Subject: CNC nesting router for cabinet shops

Hello,

We sell woodworking machines to small cabinet makers and want a CNC nesting router of our own, with a flat vacuum table. We expect to sell 60 a year. One person runs it for one shift a day in MDF dust.

It must cut anywhere on a 2,440 x 1,220 mm board up to 22 mm thick, and drill through it in rows at 32 mm pitch along and across the board without a tool change. Drill shanks are 10 mm. Cutters sit in ISO 30 holders, up to 3 kg each. At least eight must be on board and change themselves. We need at least 7 kW and 16,000 rpm at the cutter, rapid moves of at least 50 m/min, and parts true to ±0.2 mm.

Boards are slid on over the front edge, so that side must stay open. The table carries 250 kg, at 750 to 900 mm above the floor. Cut parts must leave over the left end without being touched, and the table must be clean for the next board. They land on a frame that we top with our own 18 mm board.

The working area is 7 x 3.5 m under a 3.5 m ceiling, everything that moves included. The floor takes 3,000 kg.

On site there is 400 V three-phase, 6 bar air on a G1/2 thread, an overhead 250 mm extraction duct, and a 250 m³/h vacuum pump on 90 mm pipe. We supply the control cabinet, fence and safety mats. Nothing heavy may drop if power or air fails. The machine has to meet ISO 19085-3.

The builder is a steel fabricator with a machine shop. Its press brake folds up to 2.5 m and its mill takes work up to 1.2 m.

Regards,
Product management

The designer's answer:

## What the work asks of the machine

- **Cutting force.** The chosen spindle gives 6.3 Nm steadily. On a 12 mm cutter that is 6.3 / 0.006 = 1,050 N.
- **Moving mass (estimates).** 832 kg along the table (X), 302 kg across it (Y), 112 kg up and down (Z).
- **Accuracy.** ±0.2 mm must hold at the front edge, farthest from any support behind the table.

## Keeping the front edge open

| Layout | At the brief's limits | Verdict |
|---|---|---|
| Bridge on two sides | A leg and rail run along the loading edge | Blocks loading |
| Moving table | 2,650 table + 2,440 travel + 2,271 offload frame = 7.4 m | Too long |
| Arm from behind | Front open; one-sided load | Chosen |

The arm is a 203 x 254 x 12.7 steel box. With the head over the board's front edge it overhangs the column by 1,340 mm. Sag is 2,963 N x 1,340³ / (3 x 210,000 x 1.005 x 10⁸) = 0.11 mm. A 150 x 150 x 10 box would sag 0.62 mm. The machine skims its own spoilboard, so steady sag drops out of the depth of cut. A 1,050 N side force bends the arm 0.06 mm.

Two size 35 rails lie 600 apart, the front one under the table. With the head fully forward, the rear pair of blocks is pulled up by 2,963 x 1,030 / 600 = 5.1 kN, before the column's weight helps. With both rails behind the table, the 1,030 lever would grow to about 1,600. The price is a table whose rear 560 mm overhangs its sills, so that the saddle can pass beneath with 16 mm to spare.

## Travels set by the board, the drills and the rack

- **X, 3,273 mm.** At the right end the sweeper's lip comes down 40 mm behind the board. At the left end the corner drill passes the board's edge by 22 mm.
- **Y, 1,690 mm.** Ten tool pockets at 185 pitch span 1,665.
- **Z, 300 mm.** The spindle's gauge line drops 295 to reach the rack.

## Driving three axes

A 40 mm ball screw 3.6 m long whirls near 400 rpm; with a 40 mm lead it would need 1,250 rpm for 50 m/min. X therefore uses a module 2 rack and a 200 mm-a-turn pinion behind a 10:1 reducer, and Y takes the same set so that the two share parts. Both have the same slotted motor plate, which sets the mesh.

| Axis | Needs | Drive gives |
|---|---|---|
| X | 1,050 N cutting; 2,500 N for 3 m/s² | 1,440 N steady, 4,000 N peak |
| Y | 1,050 N cutting; 910 N for 3 m/s² | 960 N steady, 2,800 N peak |
| Z | 1,100 N weight | 3,600 N steady, braked motor on a 25 x 5 screw |

X's peak is 127 Nm at a reducer rated at 90 Nm. Until its acceleration rating is confirmed, the drive is limited to 2,830 N, or 3.4 m/s².

With a dead drive at full speed, the buffers must stop 363 J at an X end and 131 J at a Y end, and one buffer takes 110 J in 28 mm. Three at an X end would get 121 J each, so there are four (363 / 4 = 91 J). Each Y end has two, one above the other (131 / 2 = 66 J), on a lug 130 tall that still passes between the guide blocks; the striker is 110 tall to meet both. End switches 30 mm ahead start the braking earlier when the drives work. But the end tool pockets lie 15 and 10 mm from the buffers, and the corner drill's last row 22 mm, so the switches must move out or the travels grow.

## Twelve drills at 32 mm pitch

Seven drills lie along X and five more along Y. Module 1 gears with 32 teeth have a 32 mm pitch circle, so neighbours mesh directly and turn opposite ways; the bits alternate in hand. Each gear is 60 long for a 50 stroke, which leaves 10 mm in mesh between a raised drill and a lowered one. At 4.5 Nm the tooth carries 281 N, about 78 MPa on that width.

Each 26 mm piston pushes with 318 N at 6 bar, less 67 N of return spring. The whole block drops 100 mm to drill. A bit pushed out by its full 50 mm then reaches 42 mm below the cutter's tip, so the cutter can stay in the spindle. Raised, they clear the tool rack.

The two case halves meet on one round hole and one slot, because two round holes 226 mm apart would not reliably close.

## Holding the board and clearing it

The grooved aluminium plate has a sealed field of 2,400 x 1,140, inside the board's outline. Ten ports feed it from a hollow beam. How well your 250 m³/h pump holds small parts has to be tested.

A plastic lip on the arm pushes the parts off to the left, and suction slots behind it clean the table. Gates choose between the head's three hoses and the sweeper's two. With all five open at the same flow, the head would lose 40% of its air speed.

## Pieces for 60 machines a year

| Pieces | Material | Process and what it asks |
|---|---|---|
| Base walls | 7.94 S235 | Laser, fold; split into lengths that fit the brake |
| Rail seats on base and arm | S235 bar | Welded against a straightedge, then ground: both are too long for the mill |
| Saddle | 31.75 S235 | Flame cut; block seats milled after the column is welded on, but before the arm, which is too long for the mill |
| Grid plate | 6061, 19 mm | Routed flat on a plate router, as it is too long for the mill |
| Carriage, slide, drill case | 6061 | Milled |
| Drill spindles, input shaft | 16MnCr5 | Turned, hobbed, hardened, ground |
| Hood | ABS, polycarbonate, 5.6 mm | Thermoformed; cheap moulds suit 60 sets |
| Covers, dust drums, dust shoe | DC01 | Laser, fold or roll |
| Tool forks | Acetal | Routed, bevelled to the holder's groove |

Bought: spindle, servos, reducers, racks, rails, ball screw, cylinders, valves, gates, chains and hoses.

## Cables, air and oil

The cabinet's cables enter at one connector behind the base. Air comes in by a cock at the left end and is led to the same connector. From the connector they run through the X chain, the column, the arm and the Y chain to a plug in the carriage's junction box, then through a looped conduit to the slide. A valve board in the box switches the head's valves. The tool release has its own lead through a standstill monitor. A timed pump oils the three axes' guide blocks, both racks and the ball nut.

## Building and servicing it

1. Weld, grind and level the base; fit the X rails and rack.
2. Lower the arm onto its blocks; set the X mesh.
3. Slide in the table frame; fit grid plate and spoilboard.
4. Fit carriage, Z screw, slide and spindle.
5. Add the drilling block and dust shoe, both built on the bench.
6. Fit hood, junction box, collector, sweeper and hoses.
7. Set up tool rack and offload frame; test the stops.

The column's hatch opens onto the X drive.

## Check against the brief

| Target | Verdict |
|---|---|
| Whole board cut | Met; cutter passes every edge by at least 168 mm |
| Drilling through 22 mm | Met; 25.5 mm of full-diameter bit on a 10 mm shank |
| Rows both ways | Missed by 8 mm at the left edge until the switches move; then the corner drill reaches the whole board. The last X drill misses a 170 mm strip at the left, so rows along X take more strokes there |
| 7 kW, 16,000 rpm | Met: 7.9 kW, 18,000 rpm |
| Eight tools, 3 kg | Eight met: two of the ten pockets lie past the end switches. 3 kg puts about 2 MPa in a fork; creep and the jaws' 0.5 mm snap have to be worked out |
| 50 m/min | Met across the board: 56 in X and Y. Z, with 300 mm to go, runs at 12 |
| ±0.2 mm | To be tested |
| Open front | Met; the Y chain's loop swings out to 860 mm ahead of the table at head height, so the safety mats must reach past it by 1.2 m plus 1.6 m for each second the machine takes to stop (ISO 13855), still to be timed. That is more than the 0.76 m left of your 3.5 m, so they need floor beyond it |
| 250 kg, 750–900 mm | Met: 820 high; sags about 0.03 mm at the rear |
| Parts cleared to the left | Met until 3 mm is skimmed off, when your board, lying on the frame's 1.9 mm front flange, stands higher; the lip allows 8, so the frame must drop 5 mm. A full nest, pushed just off the table, overhangs the frame's end by 150 mm, so the top board should too |
| Clean table | To be tested; the lip is 1,300 mm long, as the table is wide, because one that stopped 10 mm short of each edge would leave chips under the next board's front edge |
| 7 x 3.5 x 3.5 m | Missed for now: the machine takes 6.04 x 2.74 x 3.11, travel included, but the hose to the duct moves too, and has only 390 mm left above |
| 3,000 kg | 2,500 estimated, 2,750 with 250 kg on the table; to be weighed |
| Site services | Met at the machine's ports, but missed at the overhead duct: where it should hang, and how a 250 mm hose follows the head over 3,273 x 1,690 mm of travel, has to be worked out |
| MDF dust | Blocks have wipers and timed oil; rails and racks lie bare, so their life has to be worked out |
| Nothing heavy drops | Z brake, sweeper rod locks and a check valve on the drilling block; to be tested. The light brush and the rack's lid can fall |
| ISO 19085-3 | Missed until your mats have the floor that they need; the rest is to be tested |
| Brake and mill limits | Brake met: the longest fold is 2,271 mm. Mill met, except that the grid plate needs a plate router, and the rail seats, up to 3.76 m long, a grinder that spans them; the brief gives the builder neither, so outside shops must do both. The spoilboard and the sweeper's lip are too long for the mill as well, but a saw and a hand drill will do |

Weak spots, still open:

- **Y drive.** Full spindle torque on a 12 mm cutter slightly exceeds its steady force. It needs X's motor, which gives 1,440 N on the same reducer, and X's 2,830 N limit with it.
- **Drilling block.** Its cylinder holds 1,178 N, so only about four drills may push at full force. A row of seven takes 7 x 251 = 1,757 N, so it needs a larger bore.
- **Fits.** The spindle's key has 0.04 mm of room, and the drill cap sits on two round dowels. Both may need fitting by hand. The cap needs a slot for one dowel, and the key a fit to suit the spindle bought.

The model that follows doesn't yet have the hose to your duct. Please don't release it until that is in, the end switches and the offload frame are moved, the weak spots are mended and the reach of your mats is settled.

design.py (build123d, millimetres) builds the pieces and their assembly, and ends with product, the parts list, where each made piece names the folder of its shop programs. Part 1 of 7:

FILE: design.py
"""Cantilever three-axis nesting router: vacuum table, electrospindle, drilling block, tool rack, sweeper and offload frame."""

import math
from functools import cache

from build123d import *


UP, DOWN, LEFT, RIGHT, FRONT, REAR = (0, 0, 1), (0, 0, -1), (-1, 0, 0), (1, 0, 0), (0, -1, 0), (0, 1, 0)


def pair(half, middle=0):
    return [middle - half, middle + half]


def row(count, pitch, middle=0):
    return [middle + (k - (count - 1) / 2) * pitch for k in range(count)]


def grid(xs, ys, zs):
    xs, ys, zs = ([v] if isinstance(v, (int, float)) else v for v in (xs, ys, zs))
    return [(x, y, z) for y in ys for z in zs for x in xs]


def shifted(spots, x=0, y=0, z=0):
    return [(a + x, b + y, c + z) for a, b, c in spots]


def polar(radius, angle):
    return radius * math.cos(math.radians(angle)), radius * math.sin(math.radians(angle))


# ---- Stock, in inch gauges
INCH = 25.4
SKIN, GUARD, SHEET, PLATE, RIB, HEAVY = 1.52, 1.9, 3.04, 7.94, 9.53, 12.7
LIGHT_PLATE, THICK_PLATE, ALLOY_SHEET = 6.35, 15.88, 2.66
FLAT, GROUND_FLAT = 19.05, 18.7                 # flat bar and aluminium plate; the bar once ground
TUBE, LIGHT_WALL, TUBE_WALL = 50.8, 3.175, 4.76  # square tube of the light frames
DUCT, DUCT_WALL = 101.6, 1.6                    # dust pipe
PIPE, PIPE_WALL = 76.2, 3.175                   # vacuum pipe
CLEAR = {3: 3.4, 4: 4.5, 5: 5.5, 6: 6.6, 8: 9, 10: 11, 12: 13.5, 16: 17.5, 24: 26}
RECESS = {5: 10, 6: 11, 8: 15, 10: 18}          # counterbores for ISO 4762 heads
PITCH = {3: 0.5, 4: 0.7, 5: 0.8, 6: 1.0, 8: 1.25, 10: 1.5, 12: 1.75, 16: 2.0, 20: 2.5, 24: 3.0}
CORE = {3: 2.5, 4: 3.3, 5: 4.2, 6: 5.0, 8: 6.8, 10: 8.5, 12: 10.2, 16: 14.0, 20: 17.5, 24: 21.0}
PLAY, TIGHT = 0.05, 0.02                        # running clearance; interference in reamed and bored seats
TAPPING_PILOT, TAPPING_CLEAR, GROMMET_HOLE = 3.3, 4.8, 20

# ---- Profile rails and flanged blocks to ISO 12090, by size
RAIL_W, RAIL_H, RAIL_PITCH = {20: 20, 25: 23, 35: 34}, {20: 17.5, 25: 22, 35: 29}, {20: 60, 25: 60, 35: 80}
RAIL_THREAD, RAIL_RECESS = {20: 5, 25: 6, 35: 8}, {20: 8.5, 25: 9, 35: 12}
BLOCK_L, BLOCK_W, BLOCK_H = {20: 77, 25: 84, 35: 112}, {20: 63, 25: 70, 35: 100}, {20: 30, 25: 36, 35: 48}
BLOCK_THREAD, BLOCK_FLANGE = {20: 6, 25: 8, 35: 10}, {20: 10, 25: 14, 35: 18}
BLOCK_HOLES = {20: (20, 26.5), 25: (22.5, 28.5), 35: (31, 41)}      # half pitches, along and across
DATUM_PIN, DATUM_DEEP = (4, 16), 12             # a master rail or a rack is pushed against a row of these
DATUM_HOLE = DATUM_PIN[0] - TIGHT

# ---- Compact air cylinders to ISO 21287, by bore
COMPACT_W, COMPACT_ROD, COMPACT_THREAD, COMPACT_HOLES = {20: 36, 50: 64}, {20: 10, 50: 16}, {20: 5, 50: 8}, {20: 11, 50: 23.25}
COMPACT_END, COMPACT_PISTON, COMPACT_TAP = {20: 13, 50: 15}, {20: 11, 50: 15}, 12
REED = (5, 25)                                  # a cylinder's reed switch: across, long

# ---- Rack drive, the same on X and Y: module 2 helical, 30 teeth, 200 mm a turn
RACK, RACK_PITCH, RACK_MODULE = 24, 125, 2
PINION_LEAD, REDUCTION = 200, 10
PINION_R = PINION_LEAD / math.tau
MOTOR_PLATE, MOTOR_PLATE_T = (200, 110), 15
MOTOR_PLATE_SCREWS = grid(pair(80), pair(30), MOTOR_PLATE_T)
REDUCER_PILOT, REDUCER_H, REDUCER_REACH, REDUCER_SHAFT = 90, 122, 86, 32
REDUCER_SCREWS = grid(pair(42.5), pair(42.5), 0)
PINION_LIFT = 2.4                               # a pinion's face runs this far over its rack's seat
OILER_D, OILER_W, OILER_STEM, OILER_STUD, OILER_ASIDE = 40, 22, 16, 14, 70
SERVO_SHAFT, SERVO_REACH, SERVO_FLANGE = 19, 45, 10
SERVO_HOLES = {100: 40.5, 80: 32}               # by frame size
SERVO_PILOT, SERVO_THREAD = {100: 95, 80: 70}, {100: 8, 80: 5}
BUFFER_D, BUFFER_L, BUFFER_STUD = 50, 40, 15    # cellular polyurethane: each takes 110 J in 28
SWITCH_GAP, SWITCH_L, PLUG_L = 6, 45, 14
SWITCH_AHEAD = 30                               # the X and Y switches look across the travel, and trip this far before each buffer

# ---- Base. Its frame: x from the base's middle, y from the table's front edge, z from the floor
BASE_X, BASE_L = -290, 3780
BASE_FRONT, BASE_BOTTOM, BASE_TOP = 160, 60, 500
BASE_REAR = 1500
BASE_BEND, BASE_FLANGE = 16, 100
SLOPE, SLOPE_END = 16, 330
KNEE = BASE_TOP - (SLOPE_END - BASE_FRONT) * math.tan(math.radians(SLOPE))
DECK_Y = (430, 1340)
WALL_HALF = BASE_L / 2 - PLATE
SEAM_X = 730                                    # seams of walls and panels, over the inner feet
WALL_LENGTHS = {"middle": 2 * SEAM_X, "end": WALL_HALF - SEAM_X}
WALL_END_X = (WALL_HALF + SEAM_X) / 2
PANEL_Z, PANEL_SCREW_Z, PANEL_EDGE, PANEL_GAP = (122, 385), (150, 350), 30, 4
COVER_FRONT, COVER_LIP, COVER_SCREW = 120, 48, 110
DIAPHRAGMS = row(7, 470)
KEEL = (76.2, 152.4)
FEET_X, FOOT_Y, FOOT_OFFSET = [-1790, -SEAM_X, SEAM_X, 1790], 42, 28
FOOT_W, FOOT_REACH, FOOT_TOP, FOOT_PAD, FOOT_PAD_H, FOOT_STUD = 190, 80, 120, 100, 25, 110
X_MIDDLE, X_RAIL_HOLES = 1120, 47
X_RAIL_Y = pair(300, X_MIDDLE)
SEAT_FACE = 25                                  # ground from inch bar
X_RAIL_Z = BASE_TOP + SEAT_FACE
X_RACK_FACE, X_RACK_HOLES = BASE_REAR, 28
X_RACK_X = -10
STOP_BAR, X_BUFFER_Y, X_BUFFER_Z = (50.8, 490, 63.5), row(4, 100), 32
SWITCH_BRACKET, X_SWITCH_Z, X_SWITCH_OUT = (40, 100), 83, 16
SILL_Y, SILL_BOLT_X, PAD_H = (400, 700), [-1150, -360, 360, 1150], GROUND_FLAT
VACUUM_Y, VACUUM_Z, VACUUM_X = 520, 350, -1045
VALVE_SCREWS, VALVE_L = grid(0, pair(52, VACUUM_Y), pair(52, VACUUM_Z)), 50
AIR_UNIT, AIR_COCK = (1000, 330), (200, 125)
STAY_Y, STAY_Z, STAY_SCREW = (700, 1250), 300, 45
TRAY_X, TRAY_Z, TRAY_W = (-1760, 300), 140, 250
X_CHAIN_Y, X_CHAIN_FIXED, X_CHAIN_W, CHAIN_H, CHAIN_PITCH, CHAIN_WALL = 1680, 10, 120, 48, 62, 1.5
CONNECTOR_X, CONNECTOR_Y = 210, X_CHAIN_Y - 20
CONNECTOR_SCREWS, TRAY_EARTH = grid(CONNECTOR_X, pair(70, CONNECTOR_Y), TRAY_Z + SHEET), (275, 1725, TRAY_Z + SHEET)
PEDAL = (170, 20, 0)

# ---- Table. Its frame: the middle of the front edge, under the grid plate
TABLE_L, TABLE_W, TABLE_TOP, SPOIL_T = 2650, 1300, 820, 12
BED_Z = TABLE_TOP - SPOIL_T - FLAT
GRID, GROOVE_W, GROOVE_DEEP, GRID_LINES = 60, 6.35, 6, (41, 20)
GRID_MIDDLE = (-80, 610)                        # the sealed field lies under a sheet that is against the stops
BEAM_L, BEAM_FACE, BEAM_H, BEAM_W, BEAM_WALL = 2560, 50, 203.2, 76.2, 6.35
PLENUM_W = 101.6
RIBS_X, RIB_TAIL = row(7, 420), 85
RIB_FACE = RIBS_X[-1] + RIB / 2
SILL_TOP = BASE_TOP + PAD_H + FLAT - BED_Z
PLATE_SCREWS = grid(row(8, 5 * GRID, GRID_MIDDLE[0] + GRID), (70, 1220), FLAT)
PORTS = grid(row(10, 4 * GRID, GRID_MIDDLE[0]), VACUUM_Y, FLAT)
PORT_THREAD, PORT_HEAD, PORT_SEAT, PORT_KEY, PORT_ENDS = 24, 34, 11, 14, (-17, 4)
STOP_RAIL_L, STOP_RAIL_H, STOP_RAIL_T, STOP_Z = 680, 63.5, 19, -42
STOP_RAIL_X, STOP_RAIL_SCREWS = pair(940), row(3, 300)
FRONT_STOPS_X, SIDE_STOPS_Y, STOP_STROKE = (-1165, -785, 745), (220, 640), 50
STOP_PLATE, STOP_SCREWS, STOP_BODY, STOP_BORE, STOP_PIN = (110, 64), (43, 18), 54, 25, 16
STOP_AXIS = HEAVY + STOP_BODY / 2
GAUGE, AIR_LINE = (36, -68), (42, -165)
COUPLERS = grid(row(3, 36, -505), BEAM_FACE, -86)
BEAM_PLUGS = [*grid((-5, 110), BEAM_FACE, -170), (460, BEAM_FACE, -108)]
HAND_HOLE, HAND_HOLES = 88.9, grid((-505, 110), BEAM_FACE + BEAM_W, -110)     # behind the couplers and the gauge
GAUGE_WAY, GAUGE_PORT = (GAUGE[0], BEAM_FACE + BEAM_W, GAUGE[1]), (GAUGE[0], VACUUM_Y - PLENUM_W / 2, -BEAM_W / 2)

# ---- Offload frame. Its frame: the top of its front right corner
OFFLOAD_X, OFFLOAD_Z, OFFLOAD_W, OFFLOAD_BAY, FASCIA_H = -1342, 797, 1160, 740, 252
CROSS_BARS = [-TUBE / 2 - k * OFFLOAD_BAY for k in range(4)]
OFFLOAD_L = 3 * OFFLOAD_BAY + TUBE
OFFLOAD_LEGS = grid(CROSS_BARS[2:], (2 * TUBE, OFFLOAD_W - 2 * TUBE), 0)
OFFLOAD_TIES = grid(0, (430, 1000), -TUBE / 2)
LEG_FOOT, RIVET_NUT = 45, (9, 6, 14)            # a flush rivet nut: outside, thread, length
OFFLOAD_BUTTON = (-1360, 0, -FASCIA_H / 2)

# ---- Tool rack. Its frame: the middle of the row of holders, on their gauge line (ISO 30)
RACK_X, RACK_Y, RACK_Z = 1680, 637.5, 765
POCKETS = row(10, 185)
HOLDER_FLANGE, HOLDER_WAIST = (50, -19.1, -3.2), 44.3       # DIN 69871 size 30: flange across, from, to; its gripper groove's root
HOLDER_GROOVE, GROOVE_ROOT, GROOVE_FLANK = -11.1, 3.75, 30  # the groove's middle, its width at the root, half its angle
RACK_BEAM_X, RACK_BEAM_L, RACK_BEAM_TOP = 70, 1850, HOLDER_GROOVE - PLATE / 2
RACK_RAIL_TOP, RACK_RAIL_Y = -175, (-1060, 660)
RACK_LEGS_Y, RACK_POSTS_Y = [y - RACK_Y for y in (-100, 200, *STAY_Y)], (-880, -150, 612.5)
FORK_SCREWS, JAW_PLAY, JAW_CATCH = grid(RACK_BEAM_X, pair(16), RACK_BEAM_TOP), 0.1, 0.5
RACK_BUTTON = (RACK_BEAM_X, RACK_RAIL_Y[0] - RIB, -115)
BRACE_REACH, BRACE_W = 110, 25
PIVOT_Z, LID_TOP, LID_HALF, LID_SWING = -45, 77.5, RACK_BEAM_L / 2 - 2, 110
ACTUATOR_W, ACTUATOR_L, PIVOT_THREAD = 79, 70, 17
ACTUATOR_SCREWS = grid(pair(22), 0, pair(22, PIVOT_Z))
TAPER_D, TAPER_L, TOOL_REACH = 31.75, 48.4, 110

# ---- Saddle and column. Their frame: under the arm's middle, between the X rails, on the blocks
ARM_X, X_RANGE = -360, (-1490, 1783)
SADDLE_Z = X_RAIL_Z + BLOCK_H[35]
SADDLE_X, SADDLE_Y = (-279, 126), (-360, 640)
SADDLE_T, BLOCK_SEAT_EASE = 31.75, 2            # the blocks' seats are milled into its underside after welding
SADDLE_UNDER = INCH - SADDLE_T
COLUMN_X, COLUMN_Y, TONGUE_H, TONGUE_FRONT = (-228, 75), (230, 630), 105, -235
COLUMN_WALLS = (COLUMN_X[0] + HEAVY / 2, COLUMN_X[1] - HEAVY / 2)
X_BLOCKS = grid(COLUMN_WALLS, [y - X_MIDDLE for y in X_RAIL_Y], 0)
X_STRIKER_W, X_STRIKER_FOOT = 400, BASE_TOP + 5 - SADDLE_Z
X_DRIVE = (-76, X_RACK_FACE - RACK_MODULE + PINION_R - X_MIDDLE)
X_OILER = (X_DRIVE[0] + OILER_ASIDE, X_RACK_FACE - RACK_MODULE + OILER_D / 2 - X_MIDDLE, SADDLE_UNDER)
HATCH_SCREWS = grid(COLUMN_WALLS, COLUMN_Y[1], row(3, 190, 260))
X_CHAIN_END, X_CHAIN_DROP = -80, -135
CABLE_WAY, SADDLE_WAY = 50, 70
DROP_EARTH = (X_CHAIN_END + RIB, X_CHAIN_Y - X_MIDDLE + 58, -35)

# ---- Arm. Its frame: on the middle of its section, over the table's front edge
ARM_Z, ARM_W, ARM_H, ARM_R = 1215, 203.2, 254, 19.05
ARM_Y = (-570, 1760)
COLUMN_TOP = ARM_Z - ARM_H / 2 - FLAT - SADDLE_Z
Y_RAIL_Z, Y_RAIL_MIDDLE, Y_RAIL_HOLES = pair(100), 580, 38
Y_SEAT_W, Y_SEAT_FACE, Y_RACK_SEAT = 38.1, GROUND_FLAT, GROUND_FLAT
Y_RAIL_X = ARM_W / 2 + Y_SEAT_FACE
Y_RACK_FACE, Y_RACK_MIDDLE, Y_RACK_HOLES = 65, 810, 15
Y_RACK_Z = ARM_H / 2 + Y_RACK_SEAT
Y_RACK_SEAT_W, Y_RACK_OVERHANG = INCH, 6
HEAD_Y, Y_RANGE, STRIKER = 400, (-610, 1080), 30
LUG_X, LUG_HALF, Y_BUFFER_Z = 129, 65, pair(30)      # the lugs pass between the guide blocks
Y_SWITCHES = grid(ARM_W / 2, (HEAD_Y + Y_RANGE[0] - STRIKER + SWITCH_AHEAD, HEAD_Y + Y_RANGE[1] + STRIKER - SWITCH_AHEAD), 0)
CAP_SCREWS = grid(pair(ARM_W / 2 - HEAVY / 2), ARM_Y[0], pair(85))
Y_CHAIN_X, Y_CHAIN_W, Y_CHAIN_FIXED, Y_CHAIN_FRONT = -14, 92, 260, -530
ARM_OUTLET_Y = 400

# ---- Sweeper, in the arm's frame
LIFTS_Y, LIFT_PAD, LIFT_STROKE = (62, 1238), (38.1, 101.6, 127), 125
LIFT_FACE = -ARM_W / 2 - LIFT_PAD[0]
LIFT_SCREWS, LIFT_RODS, LIFT_AXIS = grid(0, pair(16), pair(45)), pair(37), -30
SHOE_X, SHOE_TOP, SHOE_DROP, SHOE_L = (-242, -112), -328, 40, TABLE_W
LIP_H, LIP_SCREWS, LIP_SET = 58, row(6, 240, TABLE_W / 2), (-2, 8)      # its slots follow the spoilboard as that is skimmed
NOZZLES_Y, NOZZLE_BACK = pair(315, TABLE_W / 2), -203
NOZZLE_H, NOZZLE_W, NOZZLE_DEEP = 418, (600, 116), (27, 112)    # bottom, top
MASTS_Y, MAST, MAST_Z, MAST_BOLTS = (150, 890), 38.1, (-70, 935), (-40, 70)
SLEEVE_X, SLEEVE_ASIDE, SLEEVE_Z, SLEEVE_L = -152, 86, 875, 85
STUB_L = 55

# ---- Carriage. Its frame: the back of its plate, on the spindle's y and the arm's middle
CARRIAGE_X = Y_RAIL_X + BLOCK_H[25]
CARRIAGE_HALF, CARRIAGE_Z = 200, (-170, 410)
Y_BLOCKS = grid(0, pair(155), Y_RAIL_Z)
Z_RAIL_Y, Z_RAIL_X, Z_RAIL_HOLES, Z_RIB_W, Z_SHOULDER = pair(85), 57.4, 10, 36, 3
Z_RAIL_MIDDLE = sum(CARRIAGE_Z) / 2
SCREW_X, SCREW_D, SCREW_LEAD, Z_STROKE = INCH + 34, 25, 5, 300
FIXED_SUPPORT, LOOSE_SUPPORT, SUPPORT_H = (259, 294), (-166, -140), 50
FIXED_SCREWS, LOOSE_SCREWS = grid(INCH, pair(35), (267, 286)), grid(INCH, pair(35), -153)
SUPPORT_SCREWS = FIXED_SCREWS + LOOSE_SCREWS
Z_BUFFER_L, COUPLING_Z, SCREW_TOP = 24, (342, 408), 372
CROWN_X, CROWN_Y = 124, (-148, 68)
CROWN_TOP = CARRIAGE_Z[1] + FLAT
CROWN_SCREWS = grid(INCH / 2, (-132, -60, 54), CARRIAGE_Z[1]) + grid(36, Z_RAIL_Y[0], CARRIAGE_Z[1])
Z_SWITCH = (108, 53)
Y_RACK_LINE = Y_RACK_FACE - RACK_MODULE - CARRIAGE_X
Y_DRIVE = (Y_RACK_LINE + PINION_R, 175)
SHELF_TOP = Y_RACK_Z + PINION_LIFT + REDUCER_REACH - MOTOR_PLATE_T
Y_OILER = (Y_RACK_LINE + OILER_D / 2, Y_DRIVE[1] - OILER_ASIDE, SHELF_TOP - FLAT)
SHELF_X, SHELF_Y = -250, (-160, 285)
SHELF_SCREWS = grid(0, (-140, -45, 45, 120), SHELF_TOP - FLAT / 2)
STRIKER_SCREWS, STRIKER_REACH = grid(0, pair(14), pair(15)), 48
ARM_CURTAIN_HALF, ARM_CLAMP_Z = 240, -158
ARM_CURTAIN_SCREWS = grid(0, row(5, 90), ARM_CLAMP_Z)
BOX_X, BOX_Y, BOX_TOP = (-246, -28), (-150, 68), 695
BOX_SCREWS = grid((-215, -60), (-115, 35), SHELF_TOP)
BOX_DOOR = ((-125, 43), (290, 650))
LID_SCREWS = grid(BOX_X[0], (-135, 53), (278, 470, 662))
Y_CHAIN_END, CONDUIT_OUT, CONDUIT_BORE, CONDUIT_BEND = 535, (-40, 655), 38, 60
BOX_EARTH = (BOX_X[1] - SKIN, -110, 560)
BOX_WAY, SOCKET_Y = 25, (-90, -60)              # a motor's plug passes the grommets' holes
BOARD, BOARD_T, BOARD_HOLES, BOARD_AT, STANDOFF = (160, 110), 1.6, grid(pair(75), pair(50), 0), (-41, 430), 10
POST_AT, POST_FOOT, POST_TOP = (72, -100), 92, 1165
POST_SCREWS = grid(pair(35, POST_AT[0]), pair(35, POST_AT[1]), CROWN_TOP)

# ---- Slide. Its frame: the foot of its plate's back
SLIDE_X, SLIDE_Z = Z_RAIL_X + BLOCK_H[25], -46
SLIDE_HALF, SLIDE_H = 140, 446
Z_BLOCKS = grid(0, Z_RAIL_Y, (231, 401))
NUT_X, NUT_Z, NUT_D, NUT_L, NUT_FLANGE = SCREW_X - SLIDE_X, (231, 271), 40, 51, 10
NUT_SCREWS = [(*polar(25.5, a), 0) for a in (45, 90, 135, 225, 270, 315)]
HOUSING_SCREWS = grid(0, pair(29), pair(10, sum(NUT_Z) / 2))
SPINDLE_X, SPINDLE_BODY, SPINDLE_FOOT, NOSE_D, GAUGE_LINE = 105, 142, 14, 100, -109
SPINDLE_SCREWS, SPINDLE_KEY = grid(INCH, pair(86), (47, 107, 167)), (55, 155)
CHEEK_END, CHEEK_FLAT, BRIDGE_H = 182, 70, 290
CHEEK_Y = SLIDE_HALF - FLAT / 2
CHEEK_SCREWS, BRIDGE_SCREWS = row(7, 66, SLIDE_H / 2), row(5, 62, BRIDGE_H / 2)
PAN_X, PAN_HALF, PAN_R = (8, 630), 288, 80
PAN_SCREWS = grid((65, 140), pair(CHEEK_Y), 0)
SKIRT_INSET, SKIRT_FOOT = 20, -112              # the skirt and the lifted brush clear the tool rack
BRUSH_L, BRUSH_STROKE, BRUSH_GAP, BRUSH_BORE, BRUSH_BACK = 106, 100, 3, 20, (6, 17, 3)      # its back: from, to (inset), thick
BRUSH_RING_TOP = -SHEET - BRUSH_GAP
BRUSH_LIFTS = [(sum(PAN_X) / 2 - side * 120, side * PAN_HALF, 0) for side in (-1, 1)]
FUNNEL_Y, FUNNEL_W, FUNNEL_H, FUNNEL_L = 201, 112, 150, (200, 250)
FUNNELS = {"front": (292, -FUNNEL_Y, (66, 186)), "rear": (200, FUNNEL_Y, (120,))}      # start, y, stubs
FUNNEL_COVER, FUNNEL_COVER_Z = (90, 86), 72
VALVE_PLATE_X, VALVE_PLATE_Z, VALVE_PLATE_WING = (180, 300), (30, 420), (130, 400)
VALVE_PLATE_SCREWS = grid((142, 170), -SLIDE_HALF, (52, 238))
RELEASE_AT, RELEASE_SCREWS = (155, -SLIDE_HALF - SHEET, 360), grid(0, 0, pair(11))
TERMINAL_SCREWS, TERMINAL_AT = grid(0, 0, pair(125)), (235, 270)
CONDUIT_IN, TERMINAL_INLET, INLET_D = (258, -72), (255, 335), 30
PLATE_EARTH = (189, -SLIDE_HALF, 370)

# ---- Drilling block. Its frame: under the case, on the corner spindle
DRILL_PITCH, DRILL_STROKE, GEAR_TEETH, GEAR_MODULE, BACKLASH = 32, 50, 32, 1, 0.1
DRILLS = [(k * DRILL_PITCH, 0) for k in range(6, -1, -1)] + [(0, -k * DRILL_PITCH) for k in range(1, 6)]
DRILL_INPUT = (7 * DRILL_PITCH, 0)
CASE_HALF, CHAMBER_HALF, CASE_WALL_LINE = 32, 19, 25.5
BLOCK_STROKE, BLOCK_BORE, BLOCK_RAIL_Y, BLOCK_RAIL_HOLES = 100, 50, pair(85), 5
BLOCK_RAIL_X = CHEEK_END + FLAT
DRILL_PLATE_X, DRILL_PLATE_HALF, DRILL_PLATE_Z = BLOCK_RAIL_X + BLOCK_H[20], 122, (105, 285)       # in the slide's frame
DRILL_BLOCKS = grid(DRILL_PLATE_X, BLOCK_RAIL_Y, pair(50, sum(DRILL_PLATE_Z) / 2))
BLOCK_LIFT, LIFT_BRACKET = (DRILL_PLATE_X + FLAT / 2, 45, BRIDGE_H + FLAT), (275, 55)               # the bracket's end and half width
LIFT_BRACKET_SCREWS = grid(CHEEK_END + FLAT / 2, row(3, 28, BLOCK_LIFT[1]), BRIDGE_H)
DRILL_AT = (DRILL_PLATE_X + FLAT + CASE_HALF, 80, -50)      # lifted, the drills wait 108 above the cutter's tip; lowered, they reach 42 below it
CHAMBER_Z, CASE_SPLIT, CASE_TOP = (30, 144), 87, 285
NEEDLE_D, NEEDLE_BORE, NEEDLE_L, STEM, PISTON_D, SPRING_POCKET = 26, 20, 20, 12, 26, 23
JOURNAL, JOURNAL_HOLE = NEEDLE_BORE - 0.04, NEEDLE_BORE + 1
NEEDLE_SEAT = NEEDLE_D - 0.05                   # tight, for a drawn cup in light alloy
SPRING_Z, PISTON_Z = 152, 261
NOSE_Z, GEAR_Z, INPUT_GEAR_Z = -24, (82, 142), (57, 117)
SOCKET_D, SOCKET_L, SET_SCREW_Z, BIT_L = 10, 20.5, 10, 57.5
SPRING_D, SPRING_WIRE, SPRING_COILS, SPRING_FREE = 22.4, 1.8, 20, 168       # 37 N and 370 MPa with the drill up, 67 N and 680 MPa with it down; drawn as its envelope
SHIM = (22, 16, 1)                              # DIN 988, between the spring and the piston's bearing
SPRING_L = PISTON_Z - SHIM[2] - SPRING_Z
INPUT_SEAT, INPUT_BEARING, TANG = 20, (32, 7), 6.35
INPUT_BORE, DOWEL_HOLE = INPUT_BEARING[0] - TIGHT, 6 - TIGHT
CASE_SCREWS = [(x, y) for x in (48, 144, 240) for y in pair(CASE_WALL_LINE)] + [(x, y) for x in pair(CASE_WALL_LINE)
        for y in (-80, -176)] + [(-CASE_WALL_LINE, 16)]
CAP_SCREW_SPOTS = [(x, y) for x in (48, 144) for y in pair(CASE_WALL_LINE)] + CASE_SCREWS[6:] + [(208, y) for y in pair(CASE_WALL_LINE)]
CASE_DOWELS = [(CASE_WALL_LINE, -128), (192, CASE_WALL_LINE)]
# The dowel beside the input shaft locates the lower case; the far one only clocks it, in a slot that points at the first
CLOCKING_DOWEL, LOCATING_DOWEL = CASE_DOWELS
DOWEL_SLOT_W, DOWEL_SLOT_RUN, DOWEL_DEEP = 6 + PLAY, 1, 11      # the width is held to 0.03 either way
DOWEL_SLOT_ANGLE = math.degrees(math.atan2(LOCATING_DOWEL[1] - CLOCKING_DOWEL[1], LOCATING_DOWEL[0] - CLOCKING_DOWEL[0]))
CASE_MOUNTS = grid(-CASE_HALF, (-48, -112), (180, 250))
GASKET_T, GASKET_GAP, DRILL_MOTOR, DRILL_MOTOR_PILOT = 1, 0.8, 104, 40
DRILL_MOTOR_SCREWS = grid(pair(41, DRILL_INPUT[0]), pair(41), 0)

# ---- Hood. Its frame: its middle, at its lower edge
HOOD_Z, HOOD_HALF, HOOD_R, HOOD_WALL = 1090, (384, 380), 170, 5.6
HOOD_X = ARM_X + CARRIAGE_X + INCH + HOOD_HALF[0] - HOOD_WALL
HOOD_SKIRT, HOOD_BANDS, HOOD_TOP, HOOD_BULGE = 24, (70, 408, 455), 545, 15
HOOD_SEAM_X, HOOD_SEAM_Y, HOOD_GAP = -165, 225, 1
SCOOPS_Z, SCOOP_R, SCOOP_DEEP, SCOOP_BLEND = (141, 289), 28, 7, 10
RING_T, RINGS, RING_END = 9.525, {"lower": (0, 63.5), "upper": (423, 448.4)}, 150
RING_SCREW_Y, RING_SCREW_Z = (165, 187), (45, 436)
BUMPER_D, CURTAIN_T, CURTAIN_DROP, CURTAIN_STRIP, CLAMP_BAR = 38.1, 2, 245, 46, (3.175, 19.05)
CURTAIN_SLIT, CORNER_BUMPER_ARC = 3, 60

# ---- Dust collector. Its frame: on its axis, under the lower drum
COLLECTOR_X, COLLECTOR_Z, DRUM_D = 172, 2240, 250
LOWER_DRUM, UPPER_DRUM, DRUM_LAP = (0, 150), (245, 530), 30
BRANCH_X, BRANCH_HALF, BRANCH_Z, BRANCH_STUB_Y, BRANCH_STUB_Z = -140, 115, (315, 485), pair(59), 400
OUTLET_R, OUTLET_TILT, OUTLETS, MITRED_L = 64, 15, (0, 240, 120), 100
GATE_T, GATE_SPIGOT = 24, 45
GATE_BORE, GATE_SHAFT, GATE_SHAFT_ENDS = 96, 8, (-56, 100)
HOSE_CLEAR, BRACKET_NECK, DRUM_STAYS, DRUM_STAY_W = 22, 43, (40, 110), 30
DRUM_PLUG = (215, 296)                          # angle, height
HOSE_WALL, HOSE_RIB, HOSE_PITCH, HOSE_CUFF = 1.5, 3, 26, 35

# ---- Where the frames stand
BASE = Pos(BASE_X, 0, 0)
TABLE = Pos(0, 0, BED_Z)
OFFLOAD = Pos(OFFLOAD_X, 0, OFFLOAD_Z)
TOOL_RACK = Pos(RACK_X, RACK_Y, RACK_Z)
SADDLE = Pos(ARM_X, X_MIDDLE, SADDLE_Z)
ARM = Pos(ARM_X, 0, ARM_Z)
CARRIAGE = ARM * Pos(CARRIAGE_X, HEAD_Y, 0)
SLIDE = CARRIAGE * Pos(SLIDE_X, 0, SLIDE_Z)
BLOCK = SLIDE * Pos(DRILL_AT)
HOOD = Pos(HOOD_X, HEAD_Y, HOOD_Z)
COLLECTOR = Pos(COLLECTOR_X, HEAD_Y + POST_AT[1], COLLECTOR_Z)
HERE = Location()


# ================================================================ features; each works on the part being built

CUT = Mode.SUBTRACT
PLANES = {"X": Plane.YZ, "Y": Plane.XZ, "Z": Plane.XY}
WAYS = {"X": RIGHT, "Y": REAR, "Z": UP}


def facing(way, spots, x=None):
    """A place on each spot, with its z along way."""
    return [Location(Plane(origin=spot, x_dir=x, z_dir=way)) for spot in spots]


def opposite(way):
    return tuple(-v for v in way)


def block(x, y, z, mode=Mode.ADD):
    with Locations((min(x), min(y), min(z))):
        Box(abs(x[1] - x[0]), abs(y[1] - y[0]), abs(z[1] - z[0]), align=Align.MIN, mode=mode)


def rods(way, d, length, spots=((0, 0, 0),), mode=Mode.ADD):
    with Locations(*facing(way, spots)):
        Cylinder(d / 2, length, align=(Align.CENTER, Align.CENTER, Align.MIN), mode=mode)


def drill(way, d, depth, spots=((0, 0, 0),)):
    rods(way, d, depth, spots, CUT)


def tap_blind(way, thread, depth, spots):
    drill(way, CORE[thread], depth + 3 * PITCH[thread], spots)
    drill(way, thread, depth, spots)


def counterbore(way, thread, depth, spots, recess=None):
    drill(way, CLEAR[thread], depth, spots)
    drill(way, RECESS[thread], recess or thread + 0.4, spots)


def outline(corners):
    """A flat face through corners (u, v) or (u, v, radius)."""
    with BuildSketch(mode=Mode.PRIVATE) as sketch:
        with BuildLine():
            Polyline([c[:2] for c in corners], close=True)
        make_face()
        for u, v, radius in (c for c in corners if len(c) == 3):
            fillet(sketch.vertices().sort_by_distance((u, v, 0))[0], radius)
    return sketch.sketch


def raise_sketch(axis, sketch, span, mode=Mode.ADD):
    """Extrudes a sketch over span along axis. Its u and v are y z for X, x z for Y, x y for Z."""
    extrude(Pos(Vector(WAYS[axis]) * min(span)) * PLANES[axis].location * sketch, abs(span[1] - span[0]), dir=WAYS[axis], mode=mode)


def prism(axis, corners, span, mode=Mode.ADD):
    raise_sketch(axis, outline(corners), span, mode)


def oblong(u, v, radius=0):
    return [(a, b, radius) if radius else (a, b) for a, b in ((u[0], v[0]), (u[1], v[0]), (u[1], v[1]), (u[0], v[1]))]


def hollow_section(axis, u, v, span, wall, radius=None):
    radius = radius or 2 * wall
    prism(axis, oblong(u, v, radius), span)
    prism(axis, oblong((u[0] + wall, u[1] - wall), (v[0] + wall, v[1] - wall), radius - wall), span, CUT)


def beside(line, gap):
    """The polyline that runs gap to the left of line."""
    ways = [(Vector(b) - Vector(a)).normalized() for a, b in zip(line, line[1:])]
    lefts = [Vector(-w.Y, w.X) for w in ways]
    steps = [(a + b) * (gap / (1 + a.dot(b))) for a, b in zip([lefts[0], *lefts], [*lefts, lefts[-1]])]
    return [(p[0] + s.X, p[1] + s.Y) for p, s in zip(line, steps)]


def folded(axis, line, t, span, radius=None):
    """Sheet folded along line, with its thickness on the left and this inside radius."""
    radius, near, far = radius or t, list(line), beside(line, t)
    for k, (a, b, c) in enumerate(zip(line, line[1:], line[2:]), 1):
        turns_left = (Vector(b) - Vector(a)).cross(Vector(c) - Vector(b)).Z > 0
        near[k], far[k] = (*near[k], radius + t * turns_left), (*far[k], radius + t * (not turns_left))
    prism(axis, near + far[::-1], span)


def turned(profile, mode=Mode.ADD):
    """Revolves corners (r, z) about Z."""
    revolve(Plane.XZ.location * outline(profile), Axis.Z, mode=mode)


def hexagon(across, z, mode=Mode.ADD):
    prism("Z", [polar(across / math.sqrt(3), a) for a in range(0, 360, 60)], z, mode)


def rounded_path(points, radius):
    with BuildLine(mode=Mode.PRIVATE) as path:
        FilletPolyline(points, radius=radius) if len(points) > 2 else Line(points)
    return path.wire()


def ribbed(points, radius, bore, wall=HOSE_WALL, rib=HOSE_RIB, pitch=HOSE_PITCH, cuff=HOSE_CUFF):
    """A wire-ribbed hose through points, with a plain cuff at each end."""
    path = rounded_path(points, radius)
    count = 2 * round((path.length - 2 * cuff) / pitch)
    stations = [(0, 0), *((cuff + k * (path.length - 2 * cuff) / count, k % 2) for k in range(count + 1)), (path.length, 0)]
    planes, side = [], Plane((0, 0, 0), z_dir=path.tangent_at(0)).x_dir
    for distance, _ in stations:
        way = path.tangent_at(distance / path.length)
        side = (side - way * side.dot(way)).normalized()
        planes.append(Plane(path.position_at(distance / path.length), side, way))
    outside = Solid.make_loft([Wire.make_circle(bore / 2 + wall + rib * crest, p) for p, (_, crest) in zip(planes, stations)], ruled=True)
    inside = Solid.make_loft([Wire.make_circle(bore / 2, p) for p in planes], ruled=True)
    walls = [f for solid in (outside, inside) for f in solid.faces() if len(f.edges()) > 1]
    ends = [Face(Wire.make_circle(bore / 2 + wall, p), [Wire.make_circle(bore / 2, p)]) for p in (planes[0], planes[-1])]
    add(Solid(Shell(walls + ends)).fix(), clean=False)


def gear_outline():
    """Involute spur gear, 20 degrees, with a tooth on +x."""
    pitch_r = GEAR_MODULE * GEAR_TEETH / 2
    base_r, root_r, tip_r = pitch_r * math.cos(math.radians(20)), pitch_r - 1.25 * GEAR_MODULE, pitch_r + GEAR_MODULE

    def half_angle(r):
        pressure = math.acos(min(base_r / r, 1))
        return math.degrees((math.pi * GEAR_MODULE / 2 - BACKLASH) / (2 * pitch_r) + math.tan(math.radians(20)) - math.radians(20) - math.tan(pressure) + pressure)

    flank, step = (base_r, pitch_r, tip_r), 360 / GEAR_TEETH
    with BuildSketch(mode=Mode.PRIVATE) as sketch:
        with BuildLine():
            for middle in (k * step for k in range(GEAR_TEETH)):
                rising, falling = ([polar(r, middle + side * half_angle(r)) for r in flank] for side in (-1, 1))
                ThreePointArc(rising)
                Line(rising[-1], falling[-1])
                ThreePointArc(falling)
                Polyline(falling[0], polar(root_r, middle + half_angle(base_r)), polar(root_r, middle + step - half_angle(base_r)),
                         polar(base_r, middle + step - half_angle(base_r)))
        make_face()
    return sketch.sketch


# ================================================================ standard parts

CAP_HEAD = {3: (5.5, 2.5), 4: (7, 3), 5: (8.5, 4), 6: (10, 5), 8: (13, 6), 10: (16, 8), 16: (24, 14)}     # head, key
BUTTON_HEAD = {3: (5.7, 1.65, 2), 4: (7.6, 2.2, 2.5), 5: (9.5, 2.75, 3), 6: (10.5, 3.3, 4)}               # head, height, key
WASHERS = {6: (12, 6.4, 1.6), 10: (20, 10.5, 2)}                                                          # ISO 7089: outside, bore, thickness
NUTS = {5: (8, 4.7), 6: (10, 5.2), 12: (18, 6), 24: (36, 21.5)}                                           # across flats, height
NYLON_COLLAR, WASHER_T = {5: 1.5, 6: 1.8}, WASHERS[6][2]


@cache
def make_screw(name):
    """ISO 4762 cap screw, ISO 7380 button head, ISO 4026 set screw, tapping screw or threaded rod."""
    standard, size = name.split()
    d, length = map(float, size.lstrip("M").split("x"))
    tip = min(0.6, 0.12 * d)
    shank = [(0, -length), (d / 2 - tip, -length), (d / 2, tip - length), (d / 2, 0)]
    with BuildPart() as part:
        if standard == "ISO4762":
            head, key = CAP_HEAD[d]
            turned([*shank, (head / 2, 0), (head / 2, 0.9 * d), (0.45 * head, d), (0, d)])
            hexagon(key, (0.45 * d, d), CUT)
        elif standard == "ISO7380":
            head, high, key = BUTTON_HEAD[d]
            turned([*shank, (head / 2, 0), (head / 2, 0.15 * high), (0.45 * head, 0.4 * high), (0.22 * head + 0.2, high), (0, high)])
            hexagon(key, (0.4 * high, high), CUT)
        elif standard == "TAPPING":
            turned([(0, -length), (0.4, -length), (d / 2, 0.8 * d - length), (d / 2, 0), (0.95 * d, 0), (0.95 * d, 0.48 * d), (0.62 * d, 0.83 * d),
                    (0, 0.83 * d)])
        else:
            turned([*shank, (0, 0)])
            if standard == "ISO4026":
                hexagon(d / 2, (-0.39 * d, 0), CUT)
    return part.part


@cache
def make_nut(d):
    """M5 and M6 are nylon-insert nuts; M12 is a thin nut."""
    across, high = NUTS[d]
    corner, bevel = across / math.sqrt(3), 0.062 * across
    with BuildPart() as part:
        hexagon(across, (0, high))
        turned([(d / 2, 0), (across / 2 - 0.01, 0), (corner + 0.01, bevel), (corner + 0.01, high - bevel), (across / 2 - 0.01, high), (d / 2, high)],
               Mode.INTERSECT)
        if d in NYLON_COLLAR:
            turned([(d / 2, high), (0.47 * across, high), (0.4 * across, high + NYLON_COLLAR[d]), (d / 2, high + NYLON_COLLAR[d])])
    return part.part


@cache
def make_sleeve(outside, bore, length):
    """Any plain ring or length of round tube, from z = 0 up."""
    with BuildPart() as part:
        rods(UP, outside, length)
        drill(UP, bore, length)
    return part.part


def make_dowel(d, length):
    with BuildPart() as part:
        turned([(0, 0), (0.4 * d, 0), (d / 2, 0.1 * d), (d / 2, length - 0.1 * d), (0.4 * d, length), (0, length)])
    return part.part


LUG_T, LUG_END = 1, (19, 0, 3.2)


def make_earth_lug():
    """Ring terminal with its barrel along +x."""
    with BuildPart() as part:
        rods(UP, WASHERS[6][0], LUG_T)
        block((0, 9), pair(2.5), (0, LUG_T))
        rods(LEFT, 6, 12, [LUG_END])
        drill(UP, WASHERS[6][1], LUG_T)
    return part.part


def make_o_ring():
    with BuildPart() as part:
        Torus(12, 1)
    return part.part


# ================================================================ base

FRONT_LINE = [(DECK_Y[0], BASE_TOP), (SLOPE_END, BASE_TOP), (BASE_FRONT, KNEE), (BASE_FRONT, BASE_BOTTOM), (BASE_FRONT + BASE_FLANGE, BASE_BOTTOM)]
REAR_LINE = [(BASE_REAR - BASE_FLANGE, BASE_BOTTOM), (BASE_REAR, BASE_BOTTOM), (BASE_REAR, BASE_TOP), (DECK_Y[1], BASE_TOP)]
SLOPE_PLANE = Plane((0, BASE_FRONT, KNEE), RIGHT, (0, *polar(1, 90 + SLOPE)))
WALLS = {"middle": [0], "end": pair(WALL_END_X)}
COVER_SPOTS = {"middle": pair(WALL_HALF / 2 - SEAM_X), "end": pair(SEAM_X / 2)}


def panel_screws(kind):
    edges = pair(WALL_LENGTHS[kind] / 2 - PANEL_EDGE)
    return grid(edges, BASE_FRONT, PANEL_SCREW_Z) + grid(0, BASE_FRONT, PANEL_SCREW_Z[0])


def on_slope(xs, lift=0):
    return [tuple(SLOPE_PLANE.from_local_coords((x, COVER_SCREW, lift))) for x in xs]


COVER_SCREWS_X = sorted(middle + x for kind in WALLS for middle in WALLS[kind] for x in COVER_SPOTS[kind])


def make_front_wall(kind):
    """Folded plate with a hand hole behind each half of its panel. Three lengths to suit the brake"""
    half = WALL_LENGTHS[kind] / 2
    with BuildPart() as part:
        folded("X", FRONT_LINE, PLATE, pair(half), BASE_BEND)
        for x in pair(half / 2):
            prism("Y", oblong(pair(half / 2 - 90, x), (185, 335), 50), (BASE_FRONT, BASE_FRONT + PLATE), CUT)
        drill(REAR, 6, PLATE, panel_screws(kind))
        drill(-SLOPE_PLANE.z_dir, 6, PLATE, on_slope(COVER_SPOTS[kind]))
    return part.part


def make_rear_wall():
    with BuildPart() as part:
        folded("X", REAR_LINE, PLATE, pair(WALL_HALF / 2), BASE_BEND)
    return part.part


def make_deck(with_riser):
    with BuildPart() as part:
        block(pair(WALL_HALF / 2), DECK_Y, (-PLATE, 0))
        if with_riser:
            drill(DOWN, PIPE + 0.2, PLATE, [(VACUUM_X - BASE_X + WALL_HALF / 2, VACUUM_Y, 0)])
    return part.part


def make_diaphragm():
    """Cross plate inside the base, notched for the keel, with windows for pipe and hands"""
    gap, snipe = PLATE + 0.01, 30
    _, crest, knee, toe, _ = beside(FRONT_LINE, gap)
    top, rear, keel = BASE_TOP - gap, BASE_REAR - gap, pair(KEEL[0] / 2 + 0.1, X_RAIL_Y[0])
    corners = [(toe[0], toe[1] + snipe), (toe[0] + snipe, toe[1]), (rear - snipe, toe[1]), (rear, toe[1] + snipe), (rear, top - snipe),
               (rear - snipe, top),
               (keel[1], top), (keel[1], top - KEEL[1] - 0.1), (keel[0], top - KEEL[1] - 0.1), (keel[0], top), (*crest, BASE_BEND + 1),
               (*knee, snipe)]
    with BuildPart() as part:
        prism("X", corners, pair(PLATE / 2))
        for y in ((280, 700), (940, 1380)):
            prism("X", oblong(y, (150, 415), 70), pair(PLATE), CUT)
    return part.part


def make_end_plate(left):
    """Closes the base. The left one takes vacuum and air, the right one the tool rack's stays."""
    round_ = BASE_BEND + PLATE
    with BuildPart() as part:
        prism("X", [(BASE_FRONT, BASE_BOTTOM, round_), (BASE_REAR, BASE_BOTTOM, round_), (BASE_REAR, BASE_TOP, round_),
                    (SLOPE_END, BASE_TOP, round_), (BASE_FRONT, KNEE, round_)], (0, PLATE))
        if left:
            drill(RIGHT, PIPE - 2 * PIPE_WALL, PLATE, [(0, VACUUM_Y, VACUUM_Z)])
            drill(RIGHT, 8, PLATE, VALVE_SCREWS)
            drill(RIGHT, 16, PLATE, [(0, *AIR_COCK)])
            drill(RIGHT, 6, PLATE, grid(0, pair(50, AIR_UNIT[0]), AIR_UNIT[1]))
        else:
            drill(RIGHT, 8, PLATE, [(0, y + side, STAY_Z) for y in STAY_Y for side in pair(STAY_SCREW)])
    return part.part


X_BUFFER_SEATS = grid(STOP_BAR[0], X_BUFFER_Y, X_BUFFER_Z)


def make_stop_bar():
    """Lies on the deck's end, between the rails, and carries four buffers"""
    with BuildPart() as part:
        block((0, STOP_BAR[0]), pair(STOP_BAR[1] / 2), (0, STOP_BAR[2]))
        tap_blind(LEFT, 10, BUFFER_STUD + 3, X_BUFFER_SEATS)
    return part.part


def make_switch_bracket():
    """Stands on the deck, and holds a switch beside the saddle's path"""
    half, high = SWITCH_BRACKET[0] / 2, SWITCH_BRACKET[1]
    with BuildPart() as part:
        prism("Y", [(-half, 0), (half, 0), (half, high, 8), (-half, high, 8)], (-LIGHT_PLATE, 0))
        drill(FRONT, 12, LIGHT_PLATE, [(0, 0, X_SWITCH_Z)])
    return part.part


def make_keel():
    with BuildPart() as part:
        hollow_section("X", pair(KEEL[0] / 2), (-KEEL[1], 0), pair(WALL_HALF), TUBE_WALL)
    return part.part


X_RAIL_SCREWS = row(X_RAIL_HOLES, RAIL_PITCH[35])
X_RACK_SCREWS = grid(row(X_RACK_HOLES, RACK_PITCH, X_RACK_X), X_RACK_FACE - RACK + 9, X_RAIL_Z)
X_DATUM_PINS = grid(row(7, 600), -(RAIL_W[35] + DATUM_PIN[0]) / 2, SEAT_FACE)
X_DATUM_PINS += grid(row(X_RACK_HOLES // 2, 2 * RACK_PITCH, X_RACK_X), X_RACK_FACE - RACK - DATUM_PIN[0] / 2 - X_RAIL_Y[1], SEAT_FACE)


def make_x_seat(with_rack):
    """Bar on the deck, ground after welding for an X rail. The rear one also takes the rack, and datum pins for both"""
    with BuildPart() as part:
        block(pair(WALL_HALF), (-INCH, (3 if with_rack else 1) * INCH), (0, SEAT_FACE))
        drill(DOWN, 8, SEAT_FACE, grid(X_RAIL_SCREWS, 0, SEAT_FACE))
        if with_rack:
            tap_blind(DOWN, 6, 16, shifted(X_RACK_SCREWS, y=-X_RAIL_Y[1], z=-BASE_TOP))
            drill(DOWN, DATUM_HOLE, SEAT_FACE, X_DATUM_PINS)
    return part.part


def make_table_pad():
    with BuildPart() as part:
        block(pair(50), pair(BEAM_W / 2), (0, PAD_H))
        drill(UP, 16, PAD_H)
    return part.part


def make_foot_bracket():
    """U on the wall's face, with a tongue under its bottom flange. Origin: on the wall, at the base's underside."""
    with BuildPart() as part:
        folded("Y", [(-FOOT_W / 2, FOOT_TOP - BASE_BOTTOM), (-FOOT_W / 2, -RIB), (FOOT_W / 2, -RIB), (FOOT_W / 2, FOOT_TOP - BASE_BOTTOM)], RIB,
               (-FOOT_REACH, 0), 14)
        block(pair(58), (0, FOOT_REACH), (-RIB, 0))
        drill(DOWN, CLEAR[24], RIB, [(FOOT_OFFSET, -FOOT_Y, 0)])
    return part.part


FOOT_PAD_PROFILE = [(0, FOOT_PAD_H), (24, FOOT_PAD_H), (FOOT_PAD / 2, 8), (FOOT_PAD / 2, 0), (0, 0)]


def make_foot_pad():
    with BuildPart() as part:
        turned(FOOT_PAD_PROFILE)
        drill(UP, 24, FOOT_PAD_H)
    return part.part


def make_panel(kind):
    with BuildPart() as part:
        prism("Y", oblong(pair((WALL_LENGTHS[kind] - PANEL_GAP) / 2), PANEL_Z, 4), (BASE_FRONT - GUARD, BASE_FRONT))
        drill(FRONT, CLEAR[6], GUARD, panel_screws(kind))
    return part.part


def make_chip_cover():
    """Half of the sloping cover; the two halves are alike. Two lengths to suit the brake"""
    edge = KNEE - (BASE_FRONT - COVER_FRONT) * math.tan(math.radians(SLOPE))
    with BuildPart() as part:
        folded("X", [(COVER_FRONT, edge - COVER_LIP), (COVER_FRONT, edge), (SLOPE_END - 6, BASE_TOP - 6 * math.tan(math.radians(SLOPE)))], GUARD,
               pair(WALL_HALF / 2 - 0.5))
        drill(SLOPE_PLANE.z_dir, CLEAR[6], GUARD, on_slope(row(3, SEAM_X)))
    return part.part


def make_mitred_pipe(d, wall, length, mitre):
    """Round tube along z, square at z = length and mitred through the origin; the long side is -x."""
    drop = d * math.tan(math.radians(mitre))
    with BuildPart() as part:
        rods(UP, d, length + d, [(0, 0, -d)])
        drill(UP, d - 2 * wall, length + d, [(0, 0, -d)])
        prism("Y", [(-d, -drop), (d, drop), (d, -2 * d), (-d, -2 * d)], pair(d), CUT)
    return part.part


VACUUM_MAIN_L = VACUUM_X - BASE_X + WALL_HALF
RISER_TOP = 600
PLENUM_STUB_L = 90

def make_chain_tray():
    with BuildPart() as part:
        folded("X", [(0, 60), (0, 0), (TRAY_W, 0), (TRAY_W, 60)], SHEET, TRAY_X)
        drill(UP, CLEAR[6], SHEET, [(X_CHAIN_FIXED + b, X_CHAIN_Y - BASE_REAR + a, 0) for a, b, _ in chain_foot_screws(X_CHAIN_W)])
        drill(DOWN, CLEAR[6], SHEET, shifted([*CONNECTOR_SCREWS, TRAY_EARTH], y=-BASE_REAR, z=-TRAY_Z))
    return part.part


# ================================================================ table

def make_front_beam():
    with BuildPart() as part:
        hollow_section("X", (BEAM_FACE, BEAM_FACE + BEAM_W), (-BEAM_H, 0), pair(BEAM_L / 2), BEAM_WALL)
        drill(DOWN, 6, BEAM_WALL, [(x, y, 0) for x, y, _ in PLATE_SCREWS if y < TABLE_W / 2])
        drill(REAR, 6, BEAM_WALL, grid([x + dx for x in STOP_RAIL_X for dx in STOP_RAIL_SCREWS], BEAM_FACE, STOP_Z))
        drill(REAR, 12, BEAM_WALL, [*COUPLERS, *BEAM_PLUGS, *((x, BEAM_FACE, z) for x, z in (GAUGE, AIR_LINE))])
        drill(FRONT, GROMMET_HOLE, BEAM_WALL, [GAUGE_WAY])
        drill(FRONT, HAND_HOLE, BEAM_WALL, HAND_HOLES)
    return part.part


REAR_BEAM_Y = (TABLE_W - BEAM_FACE - BEAM_W, TABLE_W - BEAM_FACE)


def make_rear_beam():
    with BuildPart() as part:
        hollow_section("X", REAR_BEAM_Y, (-BEAM_W, 0), pair(BEAM_L / 2), BEAM_WALL)
        drill(DOWN, 6, BEAM_WALL, [(x, y, 0) for x, y, _ in PLATE_SCREWS if y > TABLE_W / 2])
    return part.part


def make_plenum():
    """Hollow beam that leads the vacuum from its stub to the ports; the end ribs close it"""
    with BuildPart() as part:
        hollow_section("X", pair(PLENUM_W / 2, VACUUM_Y), (-BEAM_W, 0), pair(RIB_FACE - RIB), BEAM_WALL)
        drill(DOWN, PORT_THREAD, BEAM_WALL, shifted(PORTS, z=-FLAT))
        drill(UP, CABLE_WAY, BEAM_WALL, [(VACUUM_X, VACUUM_Y, -BEAM_W)])
        drill(REAR, 5, BEAM_WALL, [GAUGE_PORT])
    return part.part


def stop_screws(y=0):
    return grid(pair(STOP_SCREWS[0]), y, pair(STOP_SCREWS[1]))


def make_table_rib(at_end):
    """Deep over the sills, shallow where the saddle passes under it"""
    front, rear, slot = BEAM_FACE + BEAM_W, REAR_BEAM_Y[0], pair(PLENUM_W / 2 + 0.2, VACUUM_Y)
    notch = [] if at_end else [(slot[1], 0), (slot[1], -BEAM_W), (slot[0], -BEAM_W), (slot[0], 0)]
    heel = SILL_Y[1] + BEAM_W / 2
    with BuildPart() as part:
        prism("X", [(front, 0), (front, 15 - BEAM_H), (SILL_Y[0] - 90, 15 - BEAM_H), (SILL_Y[0] - 50, SILL_TOP), (heel, SILL_TOP),
                    (heel, -RIB_TAIL, 10), (rear, -RIB_TAIL), (rear, 0), *notch], pair(RIB / 2))
        if at_end:
            drill(RIGHT, 6, RIB, [(-RIB / 2, y + a, STOP_Z + z) for y in SIDE_STOPS_Y for a, _, z in stop_screws()])
            drill(RIGHT, 8, RIB, shifted(OFFLOAD_TIES, x=-RIB / 2, z=OFFLOAD_Z - BED_Z))
        else:
            drill(RIGHT, 70, RIB, grid(-RIB / 2, (230, 400, 650), -130))
    return part.part


def make_sill():
    with BuildPart() as part:
        block(pair(RIB_FACE + 15), pair(BEAM_W / 2), (-FLAT, 0))
        drill(DOWN, CLEAR[16], FLAT, grid(SILL_BOLT_X, 0, 0))
    return part.part


GRID_X, GRID_Y = (row(count, GRID, middle) for count, middle in zip(GRID_LINES, GRID_MIDDLE))
SIDE_PINS = grid(-RIB_FACE - STOP_AXIS, SIDE_STOPS_Y, 0)


def grid_border(grow):
    return oblong((GRID_X[0] - grow, GRID_X[-1] + grow), (GRID_Y[0] - grow, GRID_Y[-1] + grow), GROOVE_W / 2 if grow > 0 else 0)


def make_grid_plate():
    """The grooves spread the vacuum; the outermost holds the seal cord. Its screws and ports are set in thread sealant."""
    with BuildPart() as part:
        block(pair(TABLE_L / 2), (0, TABLE_W), (0, FLAT))
        counterbore(DOWN, 6, FLAT, PLATE_SCREWS)
        drill(DOWN, PORT_HEAD + 1, PORT_SEAT, PORTS)
        drill(DOWN, PORT_THREAD + 0.5, FLAT, PORTS)
        drill(UP, STOP_PIN + 2, FLAT, SIDE_PINS)
        lands = [Pos(x + GRID / 2, y + GRID / 2) * Wire.make_rect(GRID - GROOVE_W, GRID - GROOVE_W) for x in GRID_X[:-1] for y in GRID_Y[:-1]]
        grooves = Face(outline(grid_border(GROOVE_W / 2)).wire(), lands)
        extrude(Pos(Z=FLAT) * grooves, GROOVE_DEEP, dir=DOWN, mode=CUT, clean=False)
    return part.part


def make_seal_cord():
    """Foam cord 8, drawn as the spoilboard squeezes it: by a quarter."""
    with BuildPart() as part:
        prism("Z", grid_border(GROOVE_W / 2), (FLAT - GROOVE_DEEP, FLAT))
        prism("Z", grid_border(-GROOVE_W / 2), (FLAT - GROOVE_DEEP, FLAT), CUT)
    return part.part
